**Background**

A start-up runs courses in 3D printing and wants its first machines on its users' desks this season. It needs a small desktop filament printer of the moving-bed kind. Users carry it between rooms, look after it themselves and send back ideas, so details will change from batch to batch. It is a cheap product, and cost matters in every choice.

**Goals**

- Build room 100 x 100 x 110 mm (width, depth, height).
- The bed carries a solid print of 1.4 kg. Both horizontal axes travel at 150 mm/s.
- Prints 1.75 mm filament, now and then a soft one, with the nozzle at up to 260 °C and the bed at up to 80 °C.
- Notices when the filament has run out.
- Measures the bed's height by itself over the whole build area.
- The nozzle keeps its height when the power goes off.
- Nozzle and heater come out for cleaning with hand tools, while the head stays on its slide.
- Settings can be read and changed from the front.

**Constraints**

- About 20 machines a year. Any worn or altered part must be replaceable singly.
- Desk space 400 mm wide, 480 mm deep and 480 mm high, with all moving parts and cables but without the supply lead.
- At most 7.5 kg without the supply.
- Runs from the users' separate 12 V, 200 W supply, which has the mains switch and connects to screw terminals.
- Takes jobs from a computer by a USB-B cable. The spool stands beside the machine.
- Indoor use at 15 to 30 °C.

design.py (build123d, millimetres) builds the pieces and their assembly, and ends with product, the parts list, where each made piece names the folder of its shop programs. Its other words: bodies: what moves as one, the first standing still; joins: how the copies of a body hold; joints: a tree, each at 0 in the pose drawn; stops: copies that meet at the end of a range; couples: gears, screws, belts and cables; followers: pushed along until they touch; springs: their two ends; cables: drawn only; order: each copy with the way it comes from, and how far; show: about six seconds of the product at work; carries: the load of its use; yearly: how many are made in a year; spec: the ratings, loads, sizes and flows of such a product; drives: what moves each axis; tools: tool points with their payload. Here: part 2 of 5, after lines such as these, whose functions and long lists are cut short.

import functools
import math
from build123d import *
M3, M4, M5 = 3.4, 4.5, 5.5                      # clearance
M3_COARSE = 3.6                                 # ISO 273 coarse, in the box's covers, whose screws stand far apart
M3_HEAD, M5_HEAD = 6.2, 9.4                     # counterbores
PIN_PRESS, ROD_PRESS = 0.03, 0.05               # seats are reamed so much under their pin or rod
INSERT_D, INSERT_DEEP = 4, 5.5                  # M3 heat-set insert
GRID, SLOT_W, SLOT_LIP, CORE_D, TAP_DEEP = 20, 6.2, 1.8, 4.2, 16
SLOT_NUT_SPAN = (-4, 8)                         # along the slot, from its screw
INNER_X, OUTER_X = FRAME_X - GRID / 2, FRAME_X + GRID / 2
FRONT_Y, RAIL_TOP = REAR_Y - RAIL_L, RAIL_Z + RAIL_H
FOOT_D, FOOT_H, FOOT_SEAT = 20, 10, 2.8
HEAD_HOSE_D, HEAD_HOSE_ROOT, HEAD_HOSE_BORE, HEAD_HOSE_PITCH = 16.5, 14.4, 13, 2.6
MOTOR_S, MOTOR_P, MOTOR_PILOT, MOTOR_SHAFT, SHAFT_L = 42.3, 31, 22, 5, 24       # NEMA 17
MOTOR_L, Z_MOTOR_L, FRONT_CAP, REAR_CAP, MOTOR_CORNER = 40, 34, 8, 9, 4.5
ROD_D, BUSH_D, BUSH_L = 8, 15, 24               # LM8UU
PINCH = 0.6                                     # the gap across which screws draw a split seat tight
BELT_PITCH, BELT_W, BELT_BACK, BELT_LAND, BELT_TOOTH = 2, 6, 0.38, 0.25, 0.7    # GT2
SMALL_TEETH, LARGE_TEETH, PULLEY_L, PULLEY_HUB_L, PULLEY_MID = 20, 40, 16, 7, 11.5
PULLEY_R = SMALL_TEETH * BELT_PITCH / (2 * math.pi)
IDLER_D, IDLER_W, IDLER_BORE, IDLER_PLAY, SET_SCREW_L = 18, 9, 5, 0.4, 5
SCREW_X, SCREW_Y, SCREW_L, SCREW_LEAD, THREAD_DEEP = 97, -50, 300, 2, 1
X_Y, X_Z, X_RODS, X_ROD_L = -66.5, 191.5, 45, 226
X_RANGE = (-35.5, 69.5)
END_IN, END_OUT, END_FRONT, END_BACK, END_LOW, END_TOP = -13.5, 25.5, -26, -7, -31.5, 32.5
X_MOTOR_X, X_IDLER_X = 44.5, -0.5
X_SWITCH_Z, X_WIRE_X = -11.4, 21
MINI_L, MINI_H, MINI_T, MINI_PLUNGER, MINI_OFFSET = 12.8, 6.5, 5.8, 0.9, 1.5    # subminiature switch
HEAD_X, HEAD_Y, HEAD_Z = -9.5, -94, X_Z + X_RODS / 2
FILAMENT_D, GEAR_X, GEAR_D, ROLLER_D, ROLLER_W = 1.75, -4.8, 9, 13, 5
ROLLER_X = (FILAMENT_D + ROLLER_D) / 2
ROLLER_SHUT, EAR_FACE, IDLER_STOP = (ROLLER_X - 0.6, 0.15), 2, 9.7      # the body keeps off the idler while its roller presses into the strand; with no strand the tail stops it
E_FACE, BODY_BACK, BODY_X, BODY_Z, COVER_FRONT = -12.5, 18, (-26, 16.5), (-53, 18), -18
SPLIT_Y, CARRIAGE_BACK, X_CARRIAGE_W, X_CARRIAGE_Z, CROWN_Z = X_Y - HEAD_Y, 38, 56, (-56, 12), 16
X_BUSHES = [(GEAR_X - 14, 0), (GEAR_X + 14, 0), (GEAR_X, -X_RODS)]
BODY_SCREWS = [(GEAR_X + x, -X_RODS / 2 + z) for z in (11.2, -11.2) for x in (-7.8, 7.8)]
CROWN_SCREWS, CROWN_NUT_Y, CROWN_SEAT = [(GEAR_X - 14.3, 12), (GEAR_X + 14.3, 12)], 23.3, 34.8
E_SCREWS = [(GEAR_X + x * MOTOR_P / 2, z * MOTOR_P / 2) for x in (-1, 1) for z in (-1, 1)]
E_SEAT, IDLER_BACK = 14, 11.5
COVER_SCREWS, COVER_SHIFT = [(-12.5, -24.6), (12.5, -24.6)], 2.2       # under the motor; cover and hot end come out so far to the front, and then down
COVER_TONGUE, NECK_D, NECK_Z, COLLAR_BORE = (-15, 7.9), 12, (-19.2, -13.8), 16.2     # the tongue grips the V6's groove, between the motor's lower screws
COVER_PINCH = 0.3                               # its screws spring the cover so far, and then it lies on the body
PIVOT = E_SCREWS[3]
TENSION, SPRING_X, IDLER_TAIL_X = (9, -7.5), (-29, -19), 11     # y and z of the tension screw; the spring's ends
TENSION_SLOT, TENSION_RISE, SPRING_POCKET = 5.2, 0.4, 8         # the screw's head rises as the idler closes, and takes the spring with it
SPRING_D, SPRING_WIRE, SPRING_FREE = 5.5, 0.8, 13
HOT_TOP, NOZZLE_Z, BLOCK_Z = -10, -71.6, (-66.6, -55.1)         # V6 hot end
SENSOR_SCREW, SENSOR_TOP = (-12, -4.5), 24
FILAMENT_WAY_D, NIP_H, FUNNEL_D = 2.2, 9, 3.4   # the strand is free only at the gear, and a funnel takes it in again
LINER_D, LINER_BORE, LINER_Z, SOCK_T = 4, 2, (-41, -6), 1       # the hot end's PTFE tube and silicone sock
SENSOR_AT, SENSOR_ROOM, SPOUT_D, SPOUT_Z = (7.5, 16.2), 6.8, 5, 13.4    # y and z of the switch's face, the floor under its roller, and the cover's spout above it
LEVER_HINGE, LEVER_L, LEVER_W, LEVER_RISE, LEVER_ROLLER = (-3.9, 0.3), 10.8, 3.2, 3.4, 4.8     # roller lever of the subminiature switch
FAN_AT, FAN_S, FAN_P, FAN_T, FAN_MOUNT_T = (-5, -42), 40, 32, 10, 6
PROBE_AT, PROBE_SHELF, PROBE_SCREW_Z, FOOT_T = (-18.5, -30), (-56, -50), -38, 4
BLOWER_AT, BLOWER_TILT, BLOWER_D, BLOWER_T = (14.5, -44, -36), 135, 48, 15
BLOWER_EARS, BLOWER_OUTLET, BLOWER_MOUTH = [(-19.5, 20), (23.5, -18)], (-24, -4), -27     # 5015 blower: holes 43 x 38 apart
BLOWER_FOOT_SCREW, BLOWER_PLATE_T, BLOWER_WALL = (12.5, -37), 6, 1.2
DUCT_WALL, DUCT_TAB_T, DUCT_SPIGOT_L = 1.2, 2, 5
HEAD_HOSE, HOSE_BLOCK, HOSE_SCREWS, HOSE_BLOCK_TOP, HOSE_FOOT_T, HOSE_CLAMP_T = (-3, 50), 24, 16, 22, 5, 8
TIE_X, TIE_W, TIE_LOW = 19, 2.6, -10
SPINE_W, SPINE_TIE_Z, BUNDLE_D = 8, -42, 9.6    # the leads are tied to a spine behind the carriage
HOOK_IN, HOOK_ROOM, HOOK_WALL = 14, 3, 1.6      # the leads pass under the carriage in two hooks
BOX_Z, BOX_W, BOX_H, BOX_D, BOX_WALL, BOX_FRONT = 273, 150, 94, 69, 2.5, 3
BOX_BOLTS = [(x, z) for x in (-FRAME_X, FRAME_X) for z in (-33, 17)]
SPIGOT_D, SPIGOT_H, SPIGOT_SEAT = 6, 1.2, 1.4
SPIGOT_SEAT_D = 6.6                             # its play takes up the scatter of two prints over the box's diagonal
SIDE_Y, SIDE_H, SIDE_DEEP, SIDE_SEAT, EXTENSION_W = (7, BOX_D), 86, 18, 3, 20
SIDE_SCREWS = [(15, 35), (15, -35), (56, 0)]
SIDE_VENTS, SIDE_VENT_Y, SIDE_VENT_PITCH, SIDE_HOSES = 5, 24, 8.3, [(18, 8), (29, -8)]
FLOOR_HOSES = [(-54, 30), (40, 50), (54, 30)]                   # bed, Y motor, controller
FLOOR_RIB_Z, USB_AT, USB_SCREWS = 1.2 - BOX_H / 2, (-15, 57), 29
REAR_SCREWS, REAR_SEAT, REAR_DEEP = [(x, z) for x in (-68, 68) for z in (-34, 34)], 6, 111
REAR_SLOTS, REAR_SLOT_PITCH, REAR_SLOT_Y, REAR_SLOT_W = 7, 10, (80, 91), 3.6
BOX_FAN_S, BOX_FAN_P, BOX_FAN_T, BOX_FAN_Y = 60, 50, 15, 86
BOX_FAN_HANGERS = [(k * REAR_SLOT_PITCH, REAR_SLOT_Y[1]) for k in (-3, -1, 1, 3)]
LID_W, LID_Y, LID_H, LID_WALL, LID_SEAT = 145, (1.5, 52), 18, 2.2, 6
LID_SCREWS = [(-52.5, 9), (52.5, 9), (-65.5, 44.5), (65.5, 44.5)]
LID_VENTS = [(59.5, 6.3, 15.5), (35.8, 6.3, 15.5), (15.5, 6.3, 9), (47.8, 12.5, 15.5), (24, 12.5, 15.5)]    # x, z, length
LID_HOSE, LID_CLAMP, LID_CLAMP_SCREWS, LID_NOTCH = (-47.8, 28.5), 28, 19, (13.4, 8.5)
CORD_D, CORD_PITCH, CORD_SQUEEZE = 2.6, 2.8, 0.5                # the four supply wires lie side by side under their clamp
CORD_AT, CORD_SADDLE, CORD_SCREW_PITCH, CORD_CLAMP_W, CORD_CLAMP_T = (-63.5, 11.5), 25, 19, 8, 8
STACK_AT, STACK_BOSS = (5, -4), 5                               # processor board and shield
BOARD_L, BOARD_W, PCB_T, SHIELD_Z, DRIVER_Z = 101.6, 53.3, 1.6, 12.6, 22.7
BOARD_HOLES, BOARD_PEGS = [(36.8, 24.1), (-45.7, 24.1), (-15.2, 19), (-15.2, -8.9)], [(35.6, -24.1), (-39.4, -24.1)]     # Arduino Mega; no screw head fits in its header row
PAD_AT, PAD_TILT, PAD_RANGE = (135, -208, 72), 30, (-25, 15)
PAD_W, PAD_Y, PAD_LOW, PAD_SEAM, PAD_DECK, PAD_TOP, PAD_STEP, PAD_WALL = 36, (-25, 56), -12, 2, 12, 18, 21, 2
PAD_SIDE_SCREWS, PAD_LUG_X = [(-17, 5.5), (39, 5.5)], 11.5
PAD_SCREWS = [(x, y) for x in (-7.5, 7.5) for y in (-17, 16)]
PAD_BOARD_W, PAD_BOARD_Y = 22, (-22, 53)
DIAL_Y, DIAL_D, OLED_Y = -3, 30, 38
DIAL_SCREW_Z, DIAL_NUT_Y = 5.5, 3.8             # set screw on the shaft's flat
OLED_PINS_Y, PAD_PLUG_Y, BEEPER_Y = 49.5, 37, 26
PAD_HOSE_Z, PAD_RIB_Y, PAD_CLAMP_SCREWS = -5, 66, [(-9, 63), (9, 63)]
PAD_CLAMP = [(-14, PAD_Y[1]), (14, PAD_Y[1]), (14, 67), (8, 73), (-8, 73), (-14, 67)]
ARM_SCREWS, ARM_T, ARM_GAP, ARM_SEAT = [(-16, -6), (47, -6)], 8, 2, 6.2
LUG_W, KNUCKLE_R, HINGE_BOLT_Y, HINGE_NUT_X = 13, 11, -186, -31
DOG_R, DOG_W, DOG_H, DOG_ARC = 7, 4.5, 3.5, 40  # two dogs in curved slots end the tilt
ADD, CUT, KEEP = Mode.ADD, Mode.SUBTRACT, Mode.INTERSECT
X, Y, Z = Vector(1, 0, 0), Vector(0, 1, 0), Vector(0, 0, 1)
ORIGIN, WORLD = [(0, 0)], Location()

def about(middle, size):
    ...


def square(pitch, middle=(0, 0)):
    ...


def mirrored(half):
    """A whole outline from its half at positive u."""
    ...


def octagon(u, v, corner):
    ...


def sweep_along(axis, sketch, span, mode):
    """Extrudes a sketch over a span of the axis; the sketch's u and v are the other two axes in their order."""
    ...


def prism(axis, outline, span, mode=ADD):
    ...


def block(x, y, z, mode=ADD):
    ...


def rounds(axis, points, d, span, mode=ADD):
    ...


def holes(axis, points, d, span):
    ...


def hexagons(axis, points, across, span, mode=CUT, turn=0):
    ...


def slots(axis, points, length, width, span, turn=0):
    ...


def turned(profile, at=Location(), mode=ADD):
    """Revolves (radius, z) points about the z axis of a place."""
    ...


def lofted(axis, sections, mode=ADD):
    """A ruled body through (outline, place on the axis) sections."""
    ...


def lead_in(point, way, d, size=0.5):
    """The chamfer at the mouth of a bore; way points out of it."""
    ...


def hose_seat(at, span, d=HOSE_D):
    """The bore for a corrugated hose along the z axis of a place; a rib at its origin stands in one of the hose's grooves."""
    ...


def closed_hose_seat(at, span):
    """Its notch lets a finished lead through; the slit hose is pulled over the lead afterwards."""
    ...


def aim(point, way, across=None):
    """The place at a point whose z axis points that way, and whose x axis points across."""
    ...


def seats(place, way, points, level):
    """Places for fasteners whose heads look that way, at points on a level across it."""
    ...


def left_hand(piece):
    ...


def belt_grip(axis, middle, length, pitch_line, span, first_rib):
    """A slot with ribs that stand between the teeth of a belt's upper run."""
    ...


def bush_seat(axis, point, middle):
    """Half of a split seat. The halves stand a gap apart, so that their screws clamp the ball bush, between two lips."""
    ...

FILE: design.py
# ---------------------------------------------------------------- head
def carriage_half(span):
    """Carriage and cover part in the plane of the rods; each holds half of the bushes and of the belt."""
    (left, right), (low, high) = about(GEAR_X, X_CARRIAGE_W), X_CARRIAGE_Z
    crown, belt = about(GEAR_X, 38), about(SPLIT_Y, BELT_W + 0.8)
    prism("y", [(left + 8, low), (right - 8, low), (right, low + 8), (right, high - 3), (right - 3, high), (crown[1], high), (crown[1], CROWN_Z),
                (crown[0], CROWN_Z), (crown[0], high), (left + 3, high), (left, high - 3), (left, low + 8)], span)
    holes("x", [(SPLIT_Y, 0), (SPLIT_Y, -X_RODS)], ROD_D + 2, (left, right))
    for x, z in X_BUSHES:
        bush_seat("x", (SPLIT_Y, z), x)
    upper = -X_RODS / 2 + PULLEY_R
    belt_grip("y", GEAR_X, 26, upper, belt, (HEAD_X + SCREW_X + X_MOTOR_X + 1) % BELT_PITCH)
    for side in ((left, GEAR_X - 13), (GEAR_X + 13, right)):
        block(side, belt, about(upper - 0.3, 3.6), CUT)
    block((left, right), belt, about(-X_RODS / 2 - PULLEY_R + 0.3, 4), CUT)
    holes("y", BODY_SCREWS + CROWN_SCREWS, M3, span)
    block(about(-0.5, 7), span, (high, CROWN_Z), CUT)                          # the wires' way to the hose
    block(about(TIE_X, TIE_W + 0.6), span, (TIE_LOW - 1.4, TIE_LOW), CUT)


STRIKER_X = -SCREW_X - END_IN + MINI_PLUNGER - 0.5 - X_RANGE[0] - HEAD_X


def make_x_carriage():
    with BuildPart() as carriage:
        carriage_half((BODY_BACK, SPLIT_Y))
        block((STRIKER_X, GEAR_X - X_CARRIAGE_W / 2), (BODY_BACK, SPLIT_Y), about(X_SWITCH_Z - X_RODS / 2, 6))     # meets the end switch
        for x, z in CROWN_SCREWS:
            block(about(x, 5.7), (CROWN_NUT_Y - 0.3, CROWN_NUT_Y + 2.4), (z - 3.3, CROWN_Z), CUT)
    return carriage.part


def make_x_carriage_cover():
    span, low, side = (SPLIT_Y + PINCH, CARRIAGE_BACK), X_CARRIAGE_Z[0], X_CARRIAGE_W / 2
    floor, lip = low - HOOK_ROOM, low + 4.5
    hook = [(HOOK_IN, low), (HOOK_IN, floor - HOOK_WALL), (side, floor - HOOK_WALL), (side, lip), (side - HOOK_WALL, lip), (side - HOOK_WALL, floor), (HOOK_IN + 2, floor), (HOOK_IN + 2, low)]
    with BuildPart() as cover:
        carriage_half(span)
        for s in (-1, 1):
            prism("y", [(GEAR_X + s * u, z) for u, z in hook], span)
        holes("y", CROWN_SCREWS, M3_HEAD, (CROWN_SEAT, CARRIAGE_BACK))
        for x, z in CROWN_SCREWS:
            block(about(x, 4.4), (CROWN_SEAT, CARRIAGE_BACK), (z, CROWN_Z), CUT)
    return cover.part


HOSE_CLAMP_HOLES = square(HOSE_SCREWS, HEAD_HOSE)


def make_head_hose_holder():
    x = about(HEAD_HOSE[0], HOSE_BLOCK)
    with BuildPart() as holder:
        prism("z", octagon(x, (CARRIAGE_BACK - 2, HEAD_HOSE[1] + HOSE_BLOCK / 2), 2), (6, HOSE_BLOCK_TOP))
        block(x, (0, CARRIAGE_BACK), (6, HOSE_BLOCK_TOP), CUT)
        block((x[0] - 2, x[1]), (CARRIAGE_BACK, CARRIAGE_BACK + HOSE_FOOT_T), (-16, 6))
        block(about(GEAR_X, SPINE_W), (CARRIAGE_BACK, CARRIAGE_BACK + HOSE_FOOT_T), (SPINE_TIE_Z - 4, -16))
        block(about(GEAR_X, SPINE_W), (CARRIAGE_BACK, CARRIAGE_BACK + 1.5), about(SPINE_TIE_Z, TIE_W + 0.6), CUT)
        holes("z", [HEAD_HOSE], HEAD_HOSE_D + 0.2, (9, HOSE_BLOCK_TOP))
        holes("z", [(HEAD_HOSE[0], HEAD_HOSE[1] + 0.5)], HEAD_HOSE_D - 2.5, (6, 9))           # the wires go on down behind the carriage
        block(about(-1.5, 7), (CARRIAGE_BACK, HEAD_HOSE[1]), (X_CARRIAGE_Z[1], HOSE_BLOCK_TOP), CUT)
        holes("z", HOSE_CLAMP_HOLES, INSERT_D, (HOSE_BLOCK_TOP - INSERT_DEEP, HOSE_BLOCK_TOP))
        holes("y", BODY_SCREWS[:2], M3, (CARRIAGE_BACK, CARRIAGE_BACK + HOSE_FOOT_T))
    return holder.part


def hose_collar(size, screws):
    """A slit collar that springs over the large hose and holds it by a groove."""
    with BuildPart() as collar:
        prism("z", octagon(about(0, size), about(0, size), size / 9), (0, HOSE_CLAMP_T))
        hose_seat(Pos(0, 0, HOSE_CLAMP_T / 2), about(0, HOSE_CLAMP_T), HEAD_HOSE_D)
        lead_in((0, 0, HOSE_CLAMP_T), Z, HEAD_HOSE_D + 0.4)
        block(about(-size / 7, 1), (-size / 2, 0), (0, HOSE_CLAMP_T), CUT)
        holes("z", square(screws), M3, (0, HOSE_CLAMP_T))
    return collar.part


def make_head_hose_clamp():
    return hose_collar(HOSE_BLOCK, HOSE_SCREWS)


FAN_SCREWS = square(FAN_P, FAN_AT)
UNDER_MOTOR, TUNNEL_Z = -MOTOR_S / 2 - 0.5, (-50, -25)


def hot_end_seat():
    """The room for the hot end's lower collar and its fins; the fan blows through the tunnel."""
    turned([(0, NECK_Z[0]), (COLLAR_BORE / 2, NECK_Z[0]), (COLLAR_BORE / 2, -24), (12, -26), (12, BODY_Z[0]), (0, BODY_Z[0])], mode=CUT)
    block((BODY_X[0], 0), (-11, 6), TUNNEL_Z, CUT)
    block((0, BODY_X[1]), (-11, 11), TUNNEL_Z, CUT)
    block(about(0, 22), (-11, 15), (BODY_Z[0], BODY_Z[0] + 1.5), CUT)          # keeps off the heater block
    holes("y", COVER_SCREWS, M3, (COVER_FRONT, BODY_BACK))


def sensor_pocket():
    """Body and sensor cover shut the switch in; the strand presses it against the shoulder behind it."""
    z = about(SENSOR_AT[1] - MINI_OFFSET, MINI_L + 0.2)
    block(about(0, MINI_T + 0.2), (SENSOR_AT[0] - 0.15, SENSOR_AT[0] + MINI_H), z, CUT)
    block(about(0, LEVER_W + 1), (SENSOR_AT[0] - 2.5, BODY_BACK), z, CUT)


def make_extruder_body():
    tongue = COVER_TONGUE[0] - 0.2, COLLAR_BORE / 2
    with BuildPart() as body:
        prism("y", octagon(BODY_X, (BODY_Z[0], MOTOR_S / 2), 2), (E_FACE, BODY_BACK))
        block((BODY_X[0] + 8.5, 6.3), (E_FACE, BODY_BACK), (BODY_Z[1], MOTOR_S / 2), CUT)     # the sensor cover lies here
        block(BODY_X, (E_FACE, 0), (BODY_Z[0], UNDER_MOTOR + 0.2), CUT)                       # the cover's room
        block(tongue, (E_FACE, 0), (BODY_Z[0], HOT_TOP), CUT)
        hot_end_seat()
        holes("z", ORIGIN, COLLAR_BORE, (NECK_Z[1], HOT_TOP))
        with BuildSketch() as neck:                                            # a straight rib stands in the hot end's groove
            Circle(COLLAR_BORE / 2)
            Rectangle(COLLAR_BORE, NECK_D, mode=KEEP)
        sweep_along("z", neck.sketch, NECK_Z, CUT)
        holes("y", E_SCREWS, M3, (E_FACE, BODY_BACK))
        holes("y", E_SCREWS, M3_HEAD, (E_SEAT, BODY_BACK))
        holes("y", [(GEAR_X, 0)], MOTOR_PILOT + 0.4, (E_FACE, E_FACE + 2.3))
        block(about(GEAR_X, 15), (E_FACE, E_FACE + 2.3), (HOT_TOP, -7), CUT)
        holes("y", [(GEAR_X, 0)], GEAR_D + 1.5, (E_FACE, 4))
        holes("y", [(GEAR_X, 0)], MOTOR_SHAFT + 1, (4, E_FACE + SHAFT_L + 1))
        prism("y", [(IDLER_STOP, -12.3), (BODY_X[1], -12.3), (BODY_X[1], MOTOR_S / 2), (6.3, MOTOR_S / 2), (6.3, 7.5), (EAR_FACE, NIP_H / 2), (EAR_FACE, -NIP_H / 2), (4.5, -7.5), (IDLER_STOP, -7.5)], (E_FACE, IDLER_BACK), CUT)
        block((-3, 3), about(0, ROLLER_W + 1), about(0, NIP_H), CUT)
        holes("y", [ROLLER_SHUT], ROLLER_D + 0.5, about(0, ROLLER_W + 1))
        block((6.3, BODY_X[1]), (IDLER_BACK, 13), (-12.3, 9), CUT)
        holes("z", ORIGIN, FILAMENT_WAY_D, (HOT_TOP, BODY_Z[1]))
        for floor in (SENSOR_ROOM, -NIP_H / 2):
            turned([(0, floor), (FUNNEL_D / 2, floor), (FILAMENT_WAY_D / 2, floor - 1.2), (0, floor - 1.2)], mode=CUT)
        slots("z", [(0, -COVER_SHIFT / 2)], LINER_D + 0.2 + COVER_SHIFT, LINER_D + 0.2, (HOT_TOP, LINER_Z[1]), 90)
        slots("x", [(TENSION[0], TENSION[1] + TENSION_RISE)], TENSION_SLOT, M3, (BODY_X[0], 12), 90)
        holes("x", [TENSION], SPRING_POCKET, (BODY_X[0], SPRING_X[1]))
        sensor_pocket()
        block(about(0, LEVER_W + 1), (-2, SENSOR_AT[0]), (SENSOR_ROOM, BODY_Z[1]), CUT)       # the roller swings here
        holes("z", ORIGIN, SPOUT_D + 0.2, (SPOUT_Z - 0.2, BODY_Z[1]))
        block(about(-0.5, 7), (BODY_BACK - 2, BODY_BACK), (X_CARRIAGE_Z[1], BODY_Z[1]), CUT)
        holes("z", [SENSOR_SCREW], INSERT_D, (BODY_Z[1] - INSERT_DEEP, BODY_Z[1]))
        holes("y", BODY_SCREWS + COVER_SCREWS, INSERT_D, (BODY_BACK - INSERT_DEEP, BODY_BACK))
        holes("x", [FAN_SCREWS[3]], INSERT_D, (BODY_X[0], BODY_X[0] + INSERT_DEEP))
    return body.part


COVER_INSERTS = [(PROBE_AT[0], PROBE_SCREW_Z), BLOWER_FOOT_SCREW]


def make_extruder_cover():
    """It bears on the body by its heel, and its screws draw the tongue onto the hot end's neck until the gap is shut."""
    with BuildPart() as cover:
        block(BODY_X, (COVER_FRONT, -COVER_PINCH), (BODY_Z[0], UNDER_MOTOR))
        block(BODY_X, (-COVER_PINCH, 0), (BODY_Z[0], TUNNEL_Z[0]))
        block(COVER_TONGUE, (E_FACE + COVER_SHIFT + 0.1, -COVER_PINCH), (UNDER_MOTOR, NECK_Z[1]))
        block((BODY_X[0], BODY_X[0] + 7), (FAN_SCREWS[1][0] - 4, COVER_FRONT), (FAN_SCREWS[1][1] - 4.5, UNDER_MOTOR))
        hot_end_seat()
        holes("z", ORIGIN, NECK_D, NECK_Z)
        block((0, COVER_TONGUE[1]), (-4.5, 0), (UNDER_MOTOR, NECK_Z[1]), CUT)  # the seat ends where it would overhang in printing
        holes("y", COVER_INSERTS, INSERT_D, (COVER_FRONT, COVER_FRONT + INSERT_DEEP))
        holes("x", [FAN_SCREWS[1]], INSERT_D, (BODY_X[0], BODY_X[0] + INSERT_DEEP))
    return cover.part


def make_idler_spring():
    with BuildPart() as spring:
        add(tube(SPRING_D - 2 * SPRING_WIRE, SPRING_D, SPRING_X[1] - SPRING_X[0]))
    return spring.part


def make_extruder_idler():
    span = (E_FACE + 0.3, IDLER_BACK - 0.3)
    with BuildPart() as idler:
        prism("y", [(IDLER_TAIL_X, -11.6), (21, -11.6), (23, -9), (23, 2), (20, 6), (20, 16.5), (17, 19.5), (PIVOT[0], 19.5), (IDLER_TAIL_X, -4)], span)
        rounds("y", [PIVOT], 8, span)
        prism("y", [(IDLER_TAIL_X + 1, -6), (IDLER_TAIL_X + 1, 7), (ROLLER_X, 4.4), (ROLLER_X, -4.4)], about(0, 16))
        rounds("y", [(ROLLER_X, 0)], 9, about(0, 16))
        holes("y", [(ROLLER_X, 0)], ROLLER_D + 1.2, about(0, ROLLER_W + 1.8))
        for s in (-1, 1):                                                      # two cones lead the bearing in, and bear on its inner ring
            turned([(0, 0), (3.3, 0), (4.4, 1.1), (0, 1.1)], aim((ROLLER_X, s * (ROLLER_W + 0.2) / 2, 0), Y * s))
        holes("y", [(ROLLER_X, 0)], 4 - PIN_PRESS, span)
        lead_in((ROLLER_X, span[0], 0), -Y, 4 - PIN_PRESS, 0.3)
        holes("y", [PIVOT], 5.3, span)
        block((0, 16.9), (IDLER_BACK - 0.3, 13), (-12, 9), CUT)
        prism("y", [(IDLER_TAIL_X, -11.6), (21, -11.6), (23, -9), (23, -3.5), (IDLER_TAIL_X, -3.5)], (IDLER_BACK - 1, 12.6))
        holes("x", [TENSION], M3, (IDLER_TAIL_X, 23))
        holes("x", [TENSION], INSERT_D, (17, 23))
    return idler.part


def make_sensor_cover():
    x, y = (BODY_X[0] + 8.7, 6.1), (E_FACE + 0.2, 13)
    with BuildPart() as cover:
        prism("z", [(x[0] + 1.5, y[0]), (x[1], y[0]), (x[1], y[1]), (x[0] + 7, y[1]), (x[0], y[1] - 7), (x[0], y[0] + 1.5)], (BODY_Z[1], SENSOR_TOP))
        chamfer(cover.edges().group_by(Axis.Z)[-1], 0.8)
        turned([(0, SENSOR_TOP - 1), (5.2, SENSOR_TOP - 1), (5.2, SENSOR_TOP), (3.8, SENSOR_TOP + 2.5), (0, SENSOR_TOP + 2.5)])
        turned([(0, SPOUT_Z), (SPOUT_D / 2 - 0.3, SPOUT_Z), (SPOUT_D / 2, SPOUT_Z + 0.3), (SPOUT_D / 2, BODY_Z[1]), (0, BODY_Z[1])])     # leads the strand to the roller
        sensor_pocket()
        holes("z", ORIGIN, FILAMENT_WAY_D, (SPOUT_Z, SENSOR_TOP + 2.5))
        lead_in((0, 0, SENSOR_TOP + 2.5), Z, FILAMENT_WAY_D, 1)
        holes("z", [SENSOR_SCREW], M3, (BODY_Z[1], SENSOR_TOP))
        holes("z", [SENSOR_SCREW], M3_HEAD, (SENSOR_TOP - 2, SENSOR_TOP))
    return cover.part


def make_fan_mount():
    span = (BODY_X[0] - FAN_MOUNT_T, BODY_X[0])
    with BuildPart() as mount:
        prism("x", octagon(about(FAN_AT[0], FAN_S), about(FAN_AT[1], FAN_S), 1.5), span)
        ring = [(FAN_AT[0] + 18.5 * math.cos(a), FAN_AT[1] + 18.5 * math.sin(a)) for a in (math.radians(22.5 + 45 * k) for k in range(8))]
        throat = [(-2.5 + (u - FAN_AT[0]) * 0.68, -38.5 + (v - FAN_AT[1]) * 0.78) for u, v in ring]
        lofted("x", [(ring, span[0]), (throat, span[1] - 1), (throat, span[1])], CUT)
        holes("x", FAN_SCREWS[1::2], M3, span)
        holes("x", FAN_SCREWS[0::2], INSERT_D, span)
    return mount.part


def make_probe_adapter():
    face = COVER_FRONT - FOOT_T
    with BuildPart() as adapter:
        prism("x", [(COVER_FRONT, PROBE_SHELF[0]), (COVER_FRONT, PROBE_SCREW_Z + 5), (face, PROBE_SCREW_Z + 5), (face, PROBE_SHELF[1]),
                    (PROBE_AT[1] - 7, PROBE_SHELF[1]), (PROBE_AT[1] - 7, PROBE_SHELF[0])], about(PROBE_AT[0], 14))
        block(about(PROBE_AT[0], 14), (COVER_FRONT, COVER_FRONT + 3), (PROBE_SHELF[0], BODY_Z[0]))     # a lip under the cover keeps it upright
        holes("z", [PROBE_AT], 8.4, PROBE_SHELF)
        holes("y", [COVER_INSERTS[0]], M3, (face, COVER_FRONT))
    return adapter.part


BLOWER = Pos(*BLOWER_AT) * Rot(BLOWER_TILT, 0, 0)       # in the head: its back lies on z = 0, its inlet looks down and to the front


def make_blower_mount():
    def beside(v, w):
        return tuple((BLOWER * Pos(0, v, w)).position)[1:]
    back, (ear_x, ear_v) = -BLOWER_PLATE_T, BLOWER_EARS[1]
    with BuildPart() as mount:
        prism("x", [(COVER_FRONT, BODY_Z[0]), beside(BLOWER_MOUTH + 1, 0), beside(24, 0), beside(24, back), beside(6, back), (COVER_FRONT, beside(6, back)[1])], (-9, 5))
        prism("x", [beside(ear_v + v, w) for v, w in ((-4.5, 0), (4.5, 0), (4.5, back), (-3, back), (-4.5, back + 1.5))], (5, BLOWER_AT[0] + ear_x + 4.5))     # the arm to the second ear
        block((-9, BODY_X[1]), (COVER_FRONT - FOOT_T, COVER_FRONT), (-49, UNDER_MOTOR))
        rounds("y", COVER_SCREWS[1:], 5.8, (COVER_FRONT - FOOT_T - 1, COVER_FRONT))
        block((-9, 5), (E_FACE - MOTOR_L - 0.5, E_FACE), (UNDER_MOTOR, 0), CUT)                # clears the motor
        holes("y", [COVER_SCREWS[1], BLOWER_FOOT_SCREW], M3, (COVER_FRONT - FOOT_T - 1, COVER_FRONT))
        for ear in BLOWER_EARS:
            turned([(0, 0), (INSERT_D / 2, 0), (INSERT_D / 2, back), (0, back)], BLOWER * Pos(*ear), CUT)
    return mount.part


def make_blower_duct():
    """In the blower's own axes. A spigot locates it in the outlet; its slit blows 20 degrees down, under the heater block, at the fresh bead."""
    (left, right), ear, top = BLOWER_OUTLET, BLOWER_EARS[1], (BLOWER_T, BLOWER_T + DUCT_TAB_T)
    inset, start = BLOWER_WALL + 0.1, BLOWER_MOUTH + DUCT_SPIGOT_L
    roof, floor = inset + DUCT_WALL, BLOWER_T - inset - DUCT_WALL
    with BuildPart() as duct:
        prism("x", [(BLOWER_MOUTH, 0), (-36.7, 1.3), (-41.9, -1.1), (-43.6, 3.9), (-33.8, 8.6), (-29, top[1]), (BLOWER_MOUTH, top[1])], BLOWER_OUTLET)
        lofted("y", [(octagon((left + inset + in_by, right - inset - in_by), (inset + in_by, BLOWER_T - inset - in_by), 0.5), v) for in_by, v in ((0, BLOWER_MOUTH), (0, start - 1), (0.2, start))])
        prism("x", [(start, roof), (-37, roof), (-44.6, -1), (-45.2, 1.8), (-33, 7.6), (-28, floor), (start, floor)], (left + roof, right - roof), CUT)
        prism("z", [(left, BLOWER_MOUTH), (ear[0] - 1, BLOWER_MOUTH), (ear[0] + 4.5, ear[1] - 3), (ear[0] + 4.5, ear[1] + 4.5), (ear[0] - 4.5, ear[1] + 4.5), (ear[0] - 9, ear[1]), (left, ear[1])], top)
        holes("z", [ear], M3, top)
    return duct.part


# ---------------------------------------------------------------- electronics box
BOX_X, BOX_TOP = BOX_W / 2, BOX_H / 2
STACK = aim((STACK_AT[0], BOX_FRONT + STACK_BOSS, STACK_AT[1]), Y, -X)      # in the box
USB_HOLES = [(x, USB_AT[1]) for x in about(USB_AT[0], USB_SCREWS)]
STACK_BOSSES, STACK_POSTS = ([(STACK_AT[0] - u, STACK_AT[1] + v) for u, v in points] for points in (BOARD_HOLES, BOARD_PEGS))
CORD_SCREWS = [(CORD_AT[0], z) for z in about(CORD_AT[1], CORD_SCREW_PITCH)]
CORD_SPAN = about(CORD_AT[0], CORD_CLAMP_W), about(CORD_AT[1], CORD_SCREW_PITCH + CORD_CLAMP_W)


def spigots(places):
    """A cover finds its place by a spigot round each screw; the places look out of the piece that it closes."""
    for place in places:
        turned([(0, 0.5), (SPIGOT_D / 2, 0.5), (SPIGOT_D / 2, 0.3 - SPIGOT_H), (SPIGOT_D / 2 - 0.3, -SPIGOT_H), (0, -SPIGOT_H)], place)


def spigot_seats(places, hole=INSERT_D, deep=INSERT_DEEP):
    for place in places:
        turned([(0, 0), (SPIGOT_SEAT_D / 2, 0), (SPIGOT_SEAT_D / 2, -SPIGOT_SEAT), (hole / 2, -SPIGOT_SEAT), (hole / 2, -SPIGOT_SEAT - deep), (0, -SPIGOT_SEAT - deep)], place, CUT)

def make_box_base():
    inside = about(0, BOX_H - 2 * BOX_WALL)
    with BuildPart() as base:
        block(about(0, BOX_W), (0, BOX_D), about(0, BOX_H))
        block(about(0, BOX_W - 2 * BOX_WALL), (BOX_FRONT, BOX_D), inside, CUT)
        prism("y", octagon(about(0, 2 * OUTER_X), (-BOX_TOP, 27), 4), (0, BOX_FRONT))         # ears on the uprights
        for s in (-1, 1):
            for t in (-1, 1):
                prism("y", [(s * BOX_X, t * BOX_TOP), (s * 62, t * BOX_TOP), (s * 62, t * 32), (s * 64.5, t * 29.5), (s * BOX_X, t * 29.5)], (0, BOX_D))
                prism("x", [(10, t * 6), (46, t * 6), (57, t * 17), (46, t * 28), (10, t * 28)], (s * (BOX_X - BOX_WALL), s * BOX_X), CUT)   # air and wires
            block((s * (BOX_X - 6), s * BOX_X), (0, BOX_D), about(0, 8))
            spigot_seats(seats(WORLD, X * s, SIDE_SCREWS, s * BOX_X), deep=INSERT_DEEP + 1)
        for x, y in LID_SCREWS[:2]:
            block(about(x, 9), (0, y + 4.5), (BOX_TOP - 8.5, BOX_TOP))
        for x in (-45, -15, 15, 45):
            prism("z", [(x - 12, 17), (x + 12, 17), (x + 12, 36), (x, 48), (x - 12, 36)], (inside[1], BOX_TOP), CUT)       # into the lid
        rounds("y", STACK_BOSSES, 7.5, (0, BOX_FRONT + STACK_BOSS))
        for x, z in STACK_POSTS:                                               # slim, to keep off the solder tails
            turned([(0, -STACK_BOSS), (2.3, -STACK_BOSS), (2.3, 0), (1.45, 0), (1.45, PCB_T), (1, PCB_T + 0.6), (0, PCB_T + 0.6)], aim((x, BOX_FRONT + STACK_BOSS, z), Y))
        block((-BOX_X, CORD_SPAN[0][1]), (0, CORD_SADDLE), CORD_SPAN[1])       # the cord clamp's saddle
        holes("y", CORD_SCREWS, INSERT_D, (CORD_SADDLE - INSERT_DEEP, CORD_SADDLE))
        holes("y", STACK_BOSSES, INSERT_D, (BOX_FRONT + STACK_BOSS - INSERT_DEEP, BOX_FRONT + STACK_BOSS))
        spigot_seats(seats(WORLD, Z, LID_SCREWS, BOX_TOP) + seats(WORLD, Y, REAR_SCREWS, BOX_D))
        holes("y", BOX_BOLTS, M5, (0, BOX_FRONT))
        holes("y", mirrored([(15, -38)]), 6, (0, BOX_FRONT))
        for x, y in FLOOR_HOSES:
            closed_hose_seat(aim((x, y, FLOOR_RIB_Z), Z, -Y), about(0, 2 * BOX_WALL))
        prism("z", octagon(about(USB_AT[0], 14), about(USB_AT[1], 13), 2.5), (-BOX_TOP, inside[0]), CUT)     # for a USB-B plug
        holes("z", USB_HOLES, M3, (-BOX_TOP, inside[0]))
    return base.part


def make_cord_clamp():
    """Screwed home on its saddle, it presses a ridge into the supply wires' insulation, so that no pull reaches the terminals."""
    (left, right), roof = CORD_SPAN[0], CORD_SADDLE + CORD_D
    ridge = [(CORD_AT[0] + x, roof - down) for x, down in ((2, 0), (1, CORD_SQUEEZE), (-1, CORD_SQUEEZE), (-2, 0))]
    with BuildPart() as clamp:
        prism("y", octagon(*CORD_SPAN, 1), (CORD_SADDLE, CORD_SADDLE + CORD_CLAMP_T))
        prism("z", [(left, CORD_SADDLE), (right, CORD_SADDLE), (right, roof), *ridge, (left, roof)], about(CORD_AT[1], 4 * CORD_PITCH + 0.4), CUT)
        holes("y", CORD_SCREWS, M3, (CORD_SADDLE, CORD_SADDLE + CORD_CLAMP_T))
    return clamp.part


def make_box_extension():
    span = (-EXTENSION_W, 0)
    with BuildPart() as extension:
        prism("x", octagon(SIDE_Y, about(0, SIDE_H), 1), span)
        prism("x", octagon((SIDE_Y[0] + BOX_WALL, SIDE_Y[1] - BOX_WALL), about(0, SIDE_H - 2 * BOX_WALL), 1), span, CUT)
        rounds("x", SIDE_SCREWS, 14, span)
        block(span, (SIDE_SCREWS[2][0], SIDE_Y[1]), about(0, 6))
        spigots(seats(WORLD, -X, SIDE_SCREWS, 0))
        spigot_seats(seats(WORLD, -X, SIDE_SCREWS, -EXTENSION_W), M3_COARSE, EXTENSION_W)
        for y, z in SIDE_SCREWS:
            lead_in((SPIGOT_SEAT - EXTENSION_W, y, z), -X, M3_COARSE, (SPIGOT_SEAT_D - M3_COARSE) / 2)
        holes("z", [(-EXTENSION_W / 2, 46.5)], 6.4, (0, SIDE_H / 2))
    return extension.part


def side_cover():
    """The right-hand cover: a tray with sloping, vented rims."""
    def tray(wall):
        slant, rim = wall * math.sqrt(2), 1
        low = octagon((SIDE_Y[0] + wall, SIDE_Y[1] - wall), about(0, SIDE_H - 2 * slant), 1)
        high = octagon((SIDE_Y[0] + 4 + wall, SIDE_Y[1] - 8 - wall), about(0, SIDE_H - 2 * (SIDE_DEEP - rim - wall + slant)), 1)
        return [(low, 0), (low, rim), (high, SIDE_DEEP - wall)]
    with BuildPart() as room:
        lofted("x", tray(2))
        holes("x", SIDE_SCREWS, 10, (0, SIDE_DEEP))
        for y, z in SIDE_SCREWS:
            block((0, SIDE_DEEP), (y, min(SIDE_Y, key=lambda rim: abs(rim - y))), about(z, 10), CUT)     # ties each boss to its wall
    with BuildPart() as cover:
        lofted("x", tray(0))
        add(room.part, mode=CUT)
        spigots(seats(WORLD, X, SIDE_SCREWS, 0))
        holes("x", SIDE_SCREWS, M3_COARSE, (-SPIGOT_H, SIDE_SEAT))
        holes("x", SIDE_SCREWS, M3_HEAD, (SIDE_SEAT, SIDE_DEEP))
        with BuildSketch(*[Plane((SIDE_DEEP / 2, SIDE_VENT_Y + k * SIDE_VENT_PITCH, s * (SIDE_H / 2 + 1 - SIDE_DEEP / 2)), (1, -0.7, -s), (1, 0, s)) for s in (-1, 1) for k in range(SIDE_VENTS)]) as vents:
            SlotOverall(17, 2.9)
        extrude(vents.sketch, amount=2.5, both=True, mode=CUT)
    return cover.part


def make_side_cover_right():
    return side_cover()


def make_side_cover_left():
    with BuildPart() as cover:
        add(left_hand(side_cover()))
        for y, z in SIDE_HOSES:
            closed_hose_seat(aim((1 - SIDE_DEEP, y, z), X), (-1, SIDE_DEEP))
    return cover.part


def make_box_rear_cover():
    def hood(wall):
        slant = wall * 0.4
        waist = mirrored([(BOX_X - wall, BOX_D), (BOX_X - wall, REAR_DEEP - 15 - slant), (BOX_X - 15 - slant, REAR_DEEP - wall)])
        top = mirrored([(BOX_X - wall, BOX_D), (BOX_X - wall, REAR_DEEP - 29 - slant), (BOX_X - 20 - slant, REAR_DEEP - 9 - slant)])
        return [(top, wall - BOX_TOP), (waist, 9 + slant - BOX_TOP), (waist, BOX_TOP - 9 - slant), (top, BOX_TOP - wall)]
    with BuildPart() as room:
        lofted("z", hood(BOX_WALL))
        holes("y", REAR_SCREWS, 11, (BOX_D, REAR_DEEP))
    with BuildPart() as cover:
        lofted("z", hood(0))
        add(room.part, mode=CUT)
        spigots(seats(WORLD, Y, REAR_SCREWS, BOX_D))
        holes("y", REAR_SCREWS, M3_COARSE, (BOX_D - SPIGOT_H, BOX_D + REAR_SEAT))
        holes("y", REAR_SCREWS, M3_HEAD, (BOX_D + REAR_SEAT, REAR_DEEP))
        row = [(k - (REAR_SLOTS - 1) / 2) * REAR_SLOT_PITCH for k in range(REAR_SLOTS)]
        slots("z", [(x, sum(REAR_SLOT_Y) / 2) for x in row], REAR_SLOT_Y[1] - REAR_SLOT_Y[0] + REAR_SLOT_W, REAR_SLOT_W, (0, BOX_TOP), 90)
        slots("y", [(k * 7, z) for k in range(-6, 7) for z in (-16, 16)], 28, 4, (REAR_DEEP - 5, REAR_DEEP), 90)      # the fan's inlet
    return cover.part


def make_box_fan_holder():
    top, span = BOX_TOP - BOX_WALL, (BOX_FAN_Y, BOX_FAN_Y + 5)
    with BuildPart() as holder:
        prism("y", octagon(about(0, 70), (-32, top), 1), span)
        block(about(0, 70), (BOX_FAN_Y, BOX_FAN_Y + 10), (top - 7, top - 1))
        block(about(0, 68), (BOX_FAN_Y, BOX_FAN_Y + 10), (top - 1, top))
        holes("y", ORIGIN, BOX_FAN_S - 3, span)
        holes("y", square(BOX_FAN_P), INSERT_D, span)
        holes("z", BOX_FAN_HANGERS, INSERT_D, (top - 6, top))
    return holder.part


def make_box_lid():
    def shell(wall):
        x, y = about(0, LID_W - 2 * wall), (LID_Y[0] + wall, LID_Y[1] - wall)
        return [(octagon(x, y, 2.5), 0), (octagon(x, y, 2.5), LID_H - 5.5 - wall / 2), (octagon(about(0, LID_W - 11 - wall), (y[0] + 0.6, y[1] - 3.5), 1), LID_H - wall)]
    with BuildPart() as room:
        lofted("z", shell(LID_WALL))
        holes("z", LID_SCREWS, 11.5, (0, LID_H))
        block(about(LID_HOSE[0], LID_CLAMP), about(LID_HOSE[1], LID_CLAMP), (LID_H - 6, LID_H), CUT)
    with BuildPart() as lid:
        lofted("z", shell(0))
        add(room.part, mode=CUT)
        spigots(seats(WORLD, Z, LID_SCREWS, 0))
        holes("z", LID_SCREWS, M3_COARSE, (-SPIGOT_H, LID_SEAT))
        holes("z", LID_SCREWS, 6.6, (LID_SEAT, LID_H))
        for x, y in LID_SCREWS[:2]:
            lead_in((x, y, LID_H), Z, 6.6, 1.4)
        notch = [(mirrored([(LID_NOTCH[0] / 2 + flare, 0), (LID_NOTCH[0] / 2 + flare, LID_NOTCH[1] + flare)]), z) for flare, z in ((0, 0), (0, LID_H - 1.2), (1.2, LID_H))]
        lofted("z", notch, CUT)                                                # the Z motors' wires leave here
        for x, z, length in LID_VENTS:
            slots("y", mirrored([(x, z)]), length, 2.4, (0, LID_Y[0] + LID_WALL + 1))
        holes("z", [LID_HOSE], HEAD_HOSE_D + 0.2, (LID_H - 6, LID_H))
        holes("z", square(LID_CLAMP_SCREWS, LID_HOSE), INSERT_D, (LID_H - 6, LID_H))
    return lid.part


def make_lid_hose_clamp():
    return hose_collar(LID_CLAMP, LID_CLAMP_SCREWS)


# ---------------------------------------------------------------- hand controller
def pad_outline(wall=0):
    return octagon(about(0, PAD_W - 2 * wall), (PAD_Y[0] + wall, PAD_Y[1] - wall), 3 - wall / 2)


def pad_hose_seat():
    hose_seat(aim((0, PAD_RIB_Y, PAD_HOSE_Z), Y), (PAD_Y[1] - PAD_WALL - PAD_RIB_Y, 8))


def make_controller_base():
    board = PAD_SEAM - PCB_T
    with BuildPart() as base:
        prism("z", pad_outline(), (PAD_LOW, PAD_SEAM))
        prism("z", pad_outline(PAD_WALL), (PAD_LOW + PAD_WALL, PAD_SEAM), CUT)
        prism("z", PAD_CLAMP, (PAD_LOW, PAD_HOSE_Z))
        rounds("z", PAD_SCREWS, 7, (PAD_LOW, board))
        for s in (-1, 1):
            for y, z in PAD_SIDE_SCREWS:
                block((s * PAD_LUG_X, s * PAD_W / 2), about(y, 7), (PAD_LOW, PAD_SEAM))
                block((s * PAD_LUG_X, s * (PAD_W / 2 - PAD_WALL - 0.1)), about(y, 7), (PAD_SEAM, z + 3.5))       # lugs for the top
        holes("x", PAD_SIDE_SCREWS, 1.8, about(0, PAD_W))
        for y, z in ARM_SCREWS:
            block((-PAD_W / 2, 6 - PAD_W / 2), about(y, 8), (PAD_LOW, z + 3.5))
        holes("x", ARM_SCREWS, INSERT_D, (-PAD_W / 2, 4.8 - PAD_W / 2))
        holes("z", PAD_SCREWS, INSERT_D, (board - INSERT_DEEP, board))
        pad_hose_seat()
        holes("z", [(0, BEEPER_Y)], 3, (PAD_LOW, PAD_LOW + PAD_WALL))          # lets the beeper's sound out
        holes("z", PAD_CLAMP_SCREWS, INSERT_D, (PAD_HOSE_Z - INSERT_DEEP, PAD_HOSE_Z))
    return base.part


def make_controller_top():
    def side(wall):
        return [(PAD_Y[0], PAD_SEAM), (PAD_Y[1], PAD_SEAM), (PAD_Y[1], PAD_TOP - wall), (PAD_STEP + wall, PAD_TOP - wall), (PAD_STEP - 5 + wall, PAD_DECK - wall), (PAD_Y[0], PAD_DECK - wall)]
    with BuildPart() as room:
        prism("x", side(PAD_WALL), about(0, PAD_W))
        prism("z", pad_outline(PAD_WALL), (PAD_SEAM, PAD_TOP), KEEP)
    with BuildPart() as top:
        lofted("z", [(pad_outline(), PAD_SEAM), (pad_outline(), PAD_TOP - 1.5), (pad_outline(1.5), PAD_TOP)])
        prism("x", side(0), about(0, PAD_W), KEEP)
        add(room.part, mode=CUT)
        lofted("z", [(octagon(about(0, 25 + 2 * bevel), about(OLED_Y + 1, 14 + 2 * bevel), 0.5), PAD_TOP - down) for bevel, down in ((0, PAD_WALL), (0, PAD_WALL - 0.6), (2, 0))], CUT)
        holes("z", [(0, DIAL_Y)], 7.6, (PAD_SEAM, PAD_DECK))
        holes("x", PAD_SIDE_SCREWS, 2.4, about(0, PAD_W))
    return top.part


def make_controller_clamp():
    with BuildPart() as clamp:
        prism("z", PAD_CLAMP, (PAD_HOSE_Z, PAD_SEAM + 1))
        chamfer(clamp.edges().group_by(Axis.Z)[-1], 1.2)
        pad_hose_seat()
        holes("z", PAD_CLAMP_SCREWS, M3, (PAD_HOSE_Z, PAD_SEAM + 1))
        holes("z", PAD_CLAMP_SCREWS, M3_HEAD, (PAD_HOSE_Z + 5.5, PAD_SEAM + 1))
    return clamp.part


DIAL_Z, ENCODER_SEAT, ENCODER_SHAFT_L = PAD_DECK + 1, PAD_SEAM + 6.5, 15


def make_controller_knob():
    end = ENCODER_SEAT + ENCODER_SHAFT_L - DIAL_Z
    with BuildPart() as knob:
        turned([(0, 0), (DIAL_D / 2, 0), (DIAL_D / 2, 3), (DIAL_D / 2 - 3, 7.5), (6.5, 13), (0, 13)])
        with PolarLocations(13.5, 3, 30):
            with Locations((0, 0, 10.5)):
                Sphere(8, mode=CUT)                                            # finger scoops
        holes("z", ORIGIN, 9, (0, 1.5))
        holes("z", ORIGIN, 6.1, (0, end))                                      # 6 mm D shaft
        holes("y", [(0, DIAL_SCREW_Z)], 3.2, (0, DIAL_D / 2))
        block(about(0, 5.7), (DIAL_NUT_Y - 0.2, DIAL_NUT_Y + 2.4), (0, DIAL_SCREW_Z + 3.3), CUT)
    return knob.part


PAD_BOARD = octagon(about(0, PAD_BOARD_W), PAD_BOARD_Y, 2)


def make_controller_board():
    with BuildPart() as board:
        prism("z", PAD_BOARD, (0, PCB_T))
        holes("z", PAD_SCREWS, 3.2, (0, PCB_T))
        slots("z", mirrored([(5.6, DIAL_Y)]), 2.8, 1.5, (0, PCB_T), 90)        # for the encoder's tabs
    return board.part


LUG_X = INNER_X + LUG_W - PAD_AT[0]


def dogs(middle, angle, width, span, mode):
    """Two curved slots or dogs, opposite each other round the hinge's axis."""
    with BuildSketch() as sketch:
        for turn in (0, 180):
            with BuildLine(mode=Mode.PRIVATE):
                arc = CenterArc((0, 0), DOG_R, turn + middle - angle / 2, angle)
            SlotArc(arc, width)
    sweep_along("x", sketch.sketch, span, mode)


def knuckle(edge=0):
    side = about(0, 2 * (KNUCKLE_R - edge))
    return octagon(side, side, 0.62 * (KNUCKLE_R - edge))


def make_hinge_arm():
    face = -PAD_W / 2
    inner, outer = face - ARM_GAP, face - ARM_GAP - ARM_T
    with BuildPart() as arm:
        lofted("x", [(octagon((edge - 26, 62 - edge), (PAD_LOW - 3 + edge, 5 - edge), 5 - edge / 2), x) for edge, x in ((1.5, outer), (0, outer + 1.5), (0, inner))])
        rounds("x", ARM_SCREWS, 9, (inner, face))
        prism("x", [(-6, -9), (30, -9), (36, -3), (36, 2), (28, 9), (-6, 9)], (OUTER_X + 1 - PAD_AT[0], outer + 1.5))
        prism("x", knuckle(), (LUG_X, outer + 1.5))
        dogs(90, DOG_ARC, DOG_W, (LUG_X - DOG_H, LUG_X), ADD)
        holes("x", ORIGIN, 4.2, (LUG_X, face))
        hexagons("x", ORIGIN, 7.2, (HINGE_NUT_X, face))
        holes("x", ARM_SCREWS, M3, (outer, face))
        holes("x", ARM_SCREWS, M3_HEAD, (outer, face - ARM_SEAT))
    return arm.part


def make_hinge_base():
    """Its origin is on the hinge's axis, at the rail's inner face."""
    low, bolt = RAIL_TOP - PAD_AT[2], HINGE_BOLT_Y - PAD_AT[1]
    with BuildPart() as base:
        prism("x", [(KNUCKLE_R + 1, low), (bolt + 17, low), (bolt + 17, low + 6), (bolt + 15, low + 8), (KNUCKLE_R + 1, low + 8)], (0, GRID))
        prism("y", octagon((0, GRID), (low - 8, low + 8), 1.5), (0, bolt + 17), KEEP)
        block((0, LUG_W), (-KNUCKLE_R, KNUCKLE_R + 1), (low, 0))
        lofted("x", [(knuckle(2), 0), (knuckle(), 2), (knuckle(), LUG_W)])
        holes("x", ORIGIN, 4.2, (0, LUG_W))
        holes("z", [(GRID / 2, bolt)], M5, (low, 0))
        holes("z", [(GRID / 2, bolt)], M5_HEAD, (low + 3, 0))
        dogs(90 + PAD_TILT + sum(PAD_RANGE) / 2, DOG_ARC + PAD_RANGE[1] - PAD_RANGE[0] - 2, DOG_W + 0.4, (LUG_W - DOG_H - 0.5, LUG_W), CUT)
        left, right = about(GRID / 2, SLOT_W - 0.2)
        for span in ((KNUCKLE_R + 1, bolt - 5.5), (bolt + SLOT_NUT_SPAN[1] + 1.5, bolt + 17)):
            prism("y", [(left, low), (left + 1.5, low - 1.5), (right, low - 1.5), (right, low)], span)     # keys in the rail's slot
    return base.part


# ---------------------------------------------------------------- bought parts
HEADS = {"ISO4762": {2: (3.8, 2), 3: (5.5, 3), 4: (7, 4), 5: (8.5, 5)}, "ISO7380": {3: (5.7, 1.65), 4: (7.6, 2.2), 5: (9.5, 2.75)},
         "ISO7045": {3: (5.6, 2.4), 4: (8, 3.1)}, "ISO10642": {3: (6.7, 1.86), 4: (8.96, 2.48)}, "ISO4017": {5: (8, 3.5)}}
NUTS = {"ISO4032": {3: (5.5, 2.4), 5: (8, 4.7)}, "ISO10511": {2: (4, 1.6), 3: (5.5, 2.4), 4: (7, 3.2), 5: (8, 4.7)}, "ISO4035": {8: (13, 4)}}
LOCK_NUTS = {2: 2.2, 3: 4, 4: 5, 5: 6.2}
WASHERS = {2: (2.2, 5, 0.3), 3: (3.2, 7, 0.5), 4: (4.3, 9, 0.8), 5: (5.3, 10, 1)}
KEYS = {2: 1.5, 3: 2.5, 4: 3, 5: 4}


@functools.cache
def tube(bore, outside, length):
    with BuildPart() as ring:
        rounds("z", ORIGIN, outside, (0, length))
        holes("z", ORIGIN, bore, (0, length))
    return ring.part


@functools.cache
def standard(name):
    """A screw, nut, washer, pin or insert, by the name of its standard."""
    kind, size = name.split()
    d, length = (*map(float, size.lstrip("M").split("x")), 0)[:2]
    r = d / 2
    with BuildPart() as part:
        if kind == "ISO7089":
            add(tube(*WASHERS[d]))
        elif kind == "INSERT":
            add(Pos(0, 0, -length) * tube(d, d + 1, length))
        elif kind == "ISO4026":
            turned([(0, -length), (r - 0.12 * d, -length), (r, 0.12 * d - length), (r, 0), (0, 0)])
            hexagons("z", ORIGIN, r, (-2, 0))
        elif kind == "ISO2338":
            turned([(0, 0), (r - 0.3, 0), (r, 0.3), (r, length - 0.3), (r - 0.3, length), (0, length)])
        elif kind == "TAPPING":
            turned([(0, -length), (0.2, -length), (r, 0.8 * d - length), (r, 0), (0.95 * d, 0), (0.95 * d, 0.48 * d), (0.64 * d, 0.83 * d), (0, 0.83 * d)])
            for sizes in ((d, 0.5), (0.5, d)):
                block(about(0, sizes[0]), about(0, sizes[1]), (0.4 * d, d), CUT)
        elif kind in NUTS:
            across, high = NUTS[kind][d]
            hexagons("z", ORIGIN, across, (0, high), ADD)
            if kind == "ISO10511":
                turned([(0, high), (across / 2 - 0.2, high), (across / 2 - 0.7, LOCK_NUTS[d]), (0, LOCK_NUTS[d])])
            holes("z", ORIGIN, d, (0, 2 * high))
        else:
            wide, high = HEADS[kind][d]
            shank = [(0, -length), (r - 0.12 * d, -length), (r, 0.12 * d - length)]
            if kind == "ISO4017":
                turned([*shank, (r, 0), (0, 0)])
                hexagons("z", ORIGIN, wide, (0, high), ADD)
            elif kind == "ISO10642":
                turned([*shank, (r, -high), (wide / 2, 0), (0, 0)])
                hexagons("z", ORIGIN, KEYS[d] - 0.5, (-0.7 * high, 0))
            elif kind == "ISO4762":
                turned([*shank, (r, 0), (wide / 2, 0), (wide / 2, 0.9 * high), (wide / 2 - 0.1 * high, high), (0, high)])
                hexagons("z", ORIGIN, KEYS[d], (0.45 * high, high))
            else:
                turned([*shank, (r, 0), (wide / 2, 0), (wide / 2, 0.2 * high), (0.44 * wide, 0.55 * high), (0.35 * wide, 0.82 * high), (0.25 * wide, high), (0, high)])
                hexagons("z", ORIGIN, 0.6 * d, (0.4 * high, high))
    return part.part


def make_slot_nut():
    """Its sprung ball presses on the slot's floor, so that it stays where it is put."""
    with BuildPart() as nut:
        prism("x", mirrored([(4, -3.1), (5, -2.1), (5, 0), (2.9, 0), (2.9, 1.3)]), SLOT_NUT_SPAN)
        holes("z", ORIGIN, 5, (-3.1, 1.3))
        with Locations((5.5, 0, -2.8)):
            Sphere(1.5)
    return nut.part


def make_rubber_foot():
    with BuildPart() as foot:
        turned([(2.15, 0), (FOOT_D / 2, 0), (8.6, 1 - FOOT_H), (7.6, -FOOT_H), (4.5, -FOOT_H), (4.5, -FOOT_SEAT), (2.15, -FOOT_SEAT)])
    return foot.part


PLUG_OUT, PLUG_MID = {MOTOR_L: 8, Z_MOTOR_L: 5}, 5.25
PLUG_PITCH, MOTOR_PINS = 2, (1, 4, 3, 6)        # JST PH, six ways: one winding lies on pins 1 and 4, the other on 3 and 6
MOTOR_OUTLINE = octagon(about(0, MOTOR_S), about(0, MOTOR_S), MOTOR_CORNER)


@functools.cache
def motor_caps(length):
    with BuildPart() as caps:
        prism("z", MOTOR_OUTLINE, (-FRONT_CAP, 0))
        prism("z", MOTOR_OUTLINE, (-length, REAR_CAP - length))
        rounds("z", ORIGIN, MOTOR_PILOT, (0, 2))
        for face, way in ((-FRONT_CAP, 1), (REAR_CAP - length, -1)):
            holes("z", ORIGIN, 36, (face, face + way * 2.5))                   # room for the coils' heads
            holes("z", ORIGIN, 16, (face, face + way * 7.5))                   # 625 seats
        holes("z", ORIGIN, MOTOR_SHAFT + 1, (-length, 2))
        holes("z", square(MOTOR_P), 3, (-4.5, 0))
        holes("z", square(MOTOR_P), 5.6, (-length, 1.2 - length))
    return caps.part


@functools.cache
def motor_stator(length):
    span = (REAR_CAP - length, -FRONT_CAP)
    with BuildPart() as stator:
        prism("z", MOTOR_OUTLINE, span)
        holes("z", ORIGIN, 36, span)
        with Locations((0, 0, sum(span) / 2)):
            with PolarLocations(15, 8):
                Box(7, 3.4, span[1] - span[0])                                 # eight poles
            with PolarLocations(11.9, 8):
                Box(1.4, 7.6, span[1] - span[0])
    return stator.part


@functools.cache
def motor_coils(length):
    high = length - FRONT_CAP - REAR_CAP
    with BuildPart() as coils:
        with Locations((0, 0, -FRONT_CAP - high / 2)):
            with PolarLocations(14.9, 8):
                Box(4.4, 8.4, high + 4)
                Box(4.4, 3.4, high, mode=CUT)
    return coils.part


@functools.cache
def motor_bearings(length):
    with BuildPart() as bearings:
        for z in (2.5 - FRONT_CAP, REAR_CAP - length - 7.5):
            add(Pos(0, 0, z) * tube(MOTOR_SHAFT + 0.06, 16, 5))
    return bearings.part


@functools.cache
def motor_rotor(length):
    r, low, high = MOTOR_SHAFT / 2, REAR_CAP - length, -FRONT_CAP
    with BuildPart() as rotor:
        turned([(0, 1 - length), (r, 1 - length), (r, low - 2.4), (3.5, low - 2.4), (3.5, low), (11, low), (11, high), (3.5, high), (3.5, high + 2.4),
                (r, high + 2.4), (r, SHAFT_L - 0.4), (r - 0.4, SHAFT_L), (0, SHAFT_L)])
        block((r - 0.5, r), about(0, MOTOR_SHAFT), (4, SHAFT_L), CUT)
    return rotor.part


@functools.cache
def motor_plug(length):
    with BuildPart() as plug:
        block(about(0, 16), (3 - MOTOR_S / 2 - PLUG_OUT[length], -MOTOR_S / 2), (1.5 - length, REAR_CAP - length))
        block(about(0, 13.6), (-MOTOR_S / 2 - PLUG_OUT[length], -MOTOR_S / 2), about(PLUG_MID - length, 4.5))
    return plug.part


def pitch_radius(teeth):
    return teeth * BELT_PITCH / (2 * math.pi)


def pulley_teeth(teeth, span):
    tip = pitch_radius(teeth) - BELT_LAND
    groove = ((-0.7, tip), (-0.42, tip - 0.78), (0.42, tip - 0.78), (0.7, tip))
    prism("z", [(r * math.cos(a), r * math.sin(a)) for k in range(teeth) for u, r in groove for a in [2 * math.pi * k / teeth + u / tip]], span)


PULLEYS = {SMALL_TEETH: (MOTOR_SHAFT, 16, 16, 3), LARGE_TEETH: (ROD_D, 28, 18, 4)}     # bore, flange, hub, set screw


@functools.cache
def pulley(teeth):
    bore, flange, hub, screw = PULLEYS[teeth]
    with BuildPart() as wheel:
        rounds("z", ORIGIN, hub, (0, PULLEY_HUB_L))
        for z in (PULLEY_HUB_L, PULLEY_L - 1):
            rounds("z", ORIGIN, flange, (z, z + 1))
        pulley_teeth(teeth, (PULLEY_HUB_L + 1, PULLEY_L - 1))
        holes("z", ORIGIN, bore, (0, PULLEY_L))
        add(Pos(0, 0, PULLEY_L - 0.2) * tube(flange - 7, flange - 6.2, 0.2), mode=CUT)        # the flange is swaged on here
        for axis in "xy":
            holes(axis, [(0, PULLEY_HUB_L / 2)], screw, (0, hub))
    return wheel.part


@functools.cache
def set_screw(d, length):
    """Its tip is on z = 0."""
    with BuildPart() as screw:
        rounds("z", ORIGIN, d, (0, length))
        hexagons("z", ORIGIN, d / 2, (0.55 * length, length))
    return screw.part


def pulley_screws(places, teeth):
    """Two to a pulley; on a motor's shaft the first bears on the flat."""
    bore, _, _, screw = PULLEYS[teeth]
    tips = ((X, bore / 2 - 0.5 * (teeth == SMALL_TEETH)), (Y, bore / 2))
    return [place * aim(way * tip + Z * (PULLEY_HUB_L / 2), way) * set_screw(screw, SET_SCREW_L) for place in places for way, tip in tips]


def make_idler_wheel():
    with BuildPart() as wheel:
        pulley_teeth(SMALL_TEETH, about(0, 6.8))
        for s in (-1, 1):
            rounds("z", ORIGIN, IDLER_D, (s * 3.4, s * 4.2))
        holes("z", ORIGIN, 7.06, about(0, IDLER_W))
    return wheel.part


def make_idler_race():
    with BuildPart() as race:
        add(Pos(0, 0, -IDLER_W / 2) * tube(IDLER_BORE, 7, IDLER_W))
    return race.part


def belt_run(first, second, apart):
    """The slant and the length of a belt's straight runs."""
    slant = math.asin((pitch_radius(first) - pitch_radius(second)) / apart)
    return slant, apart * math.cos(slant)
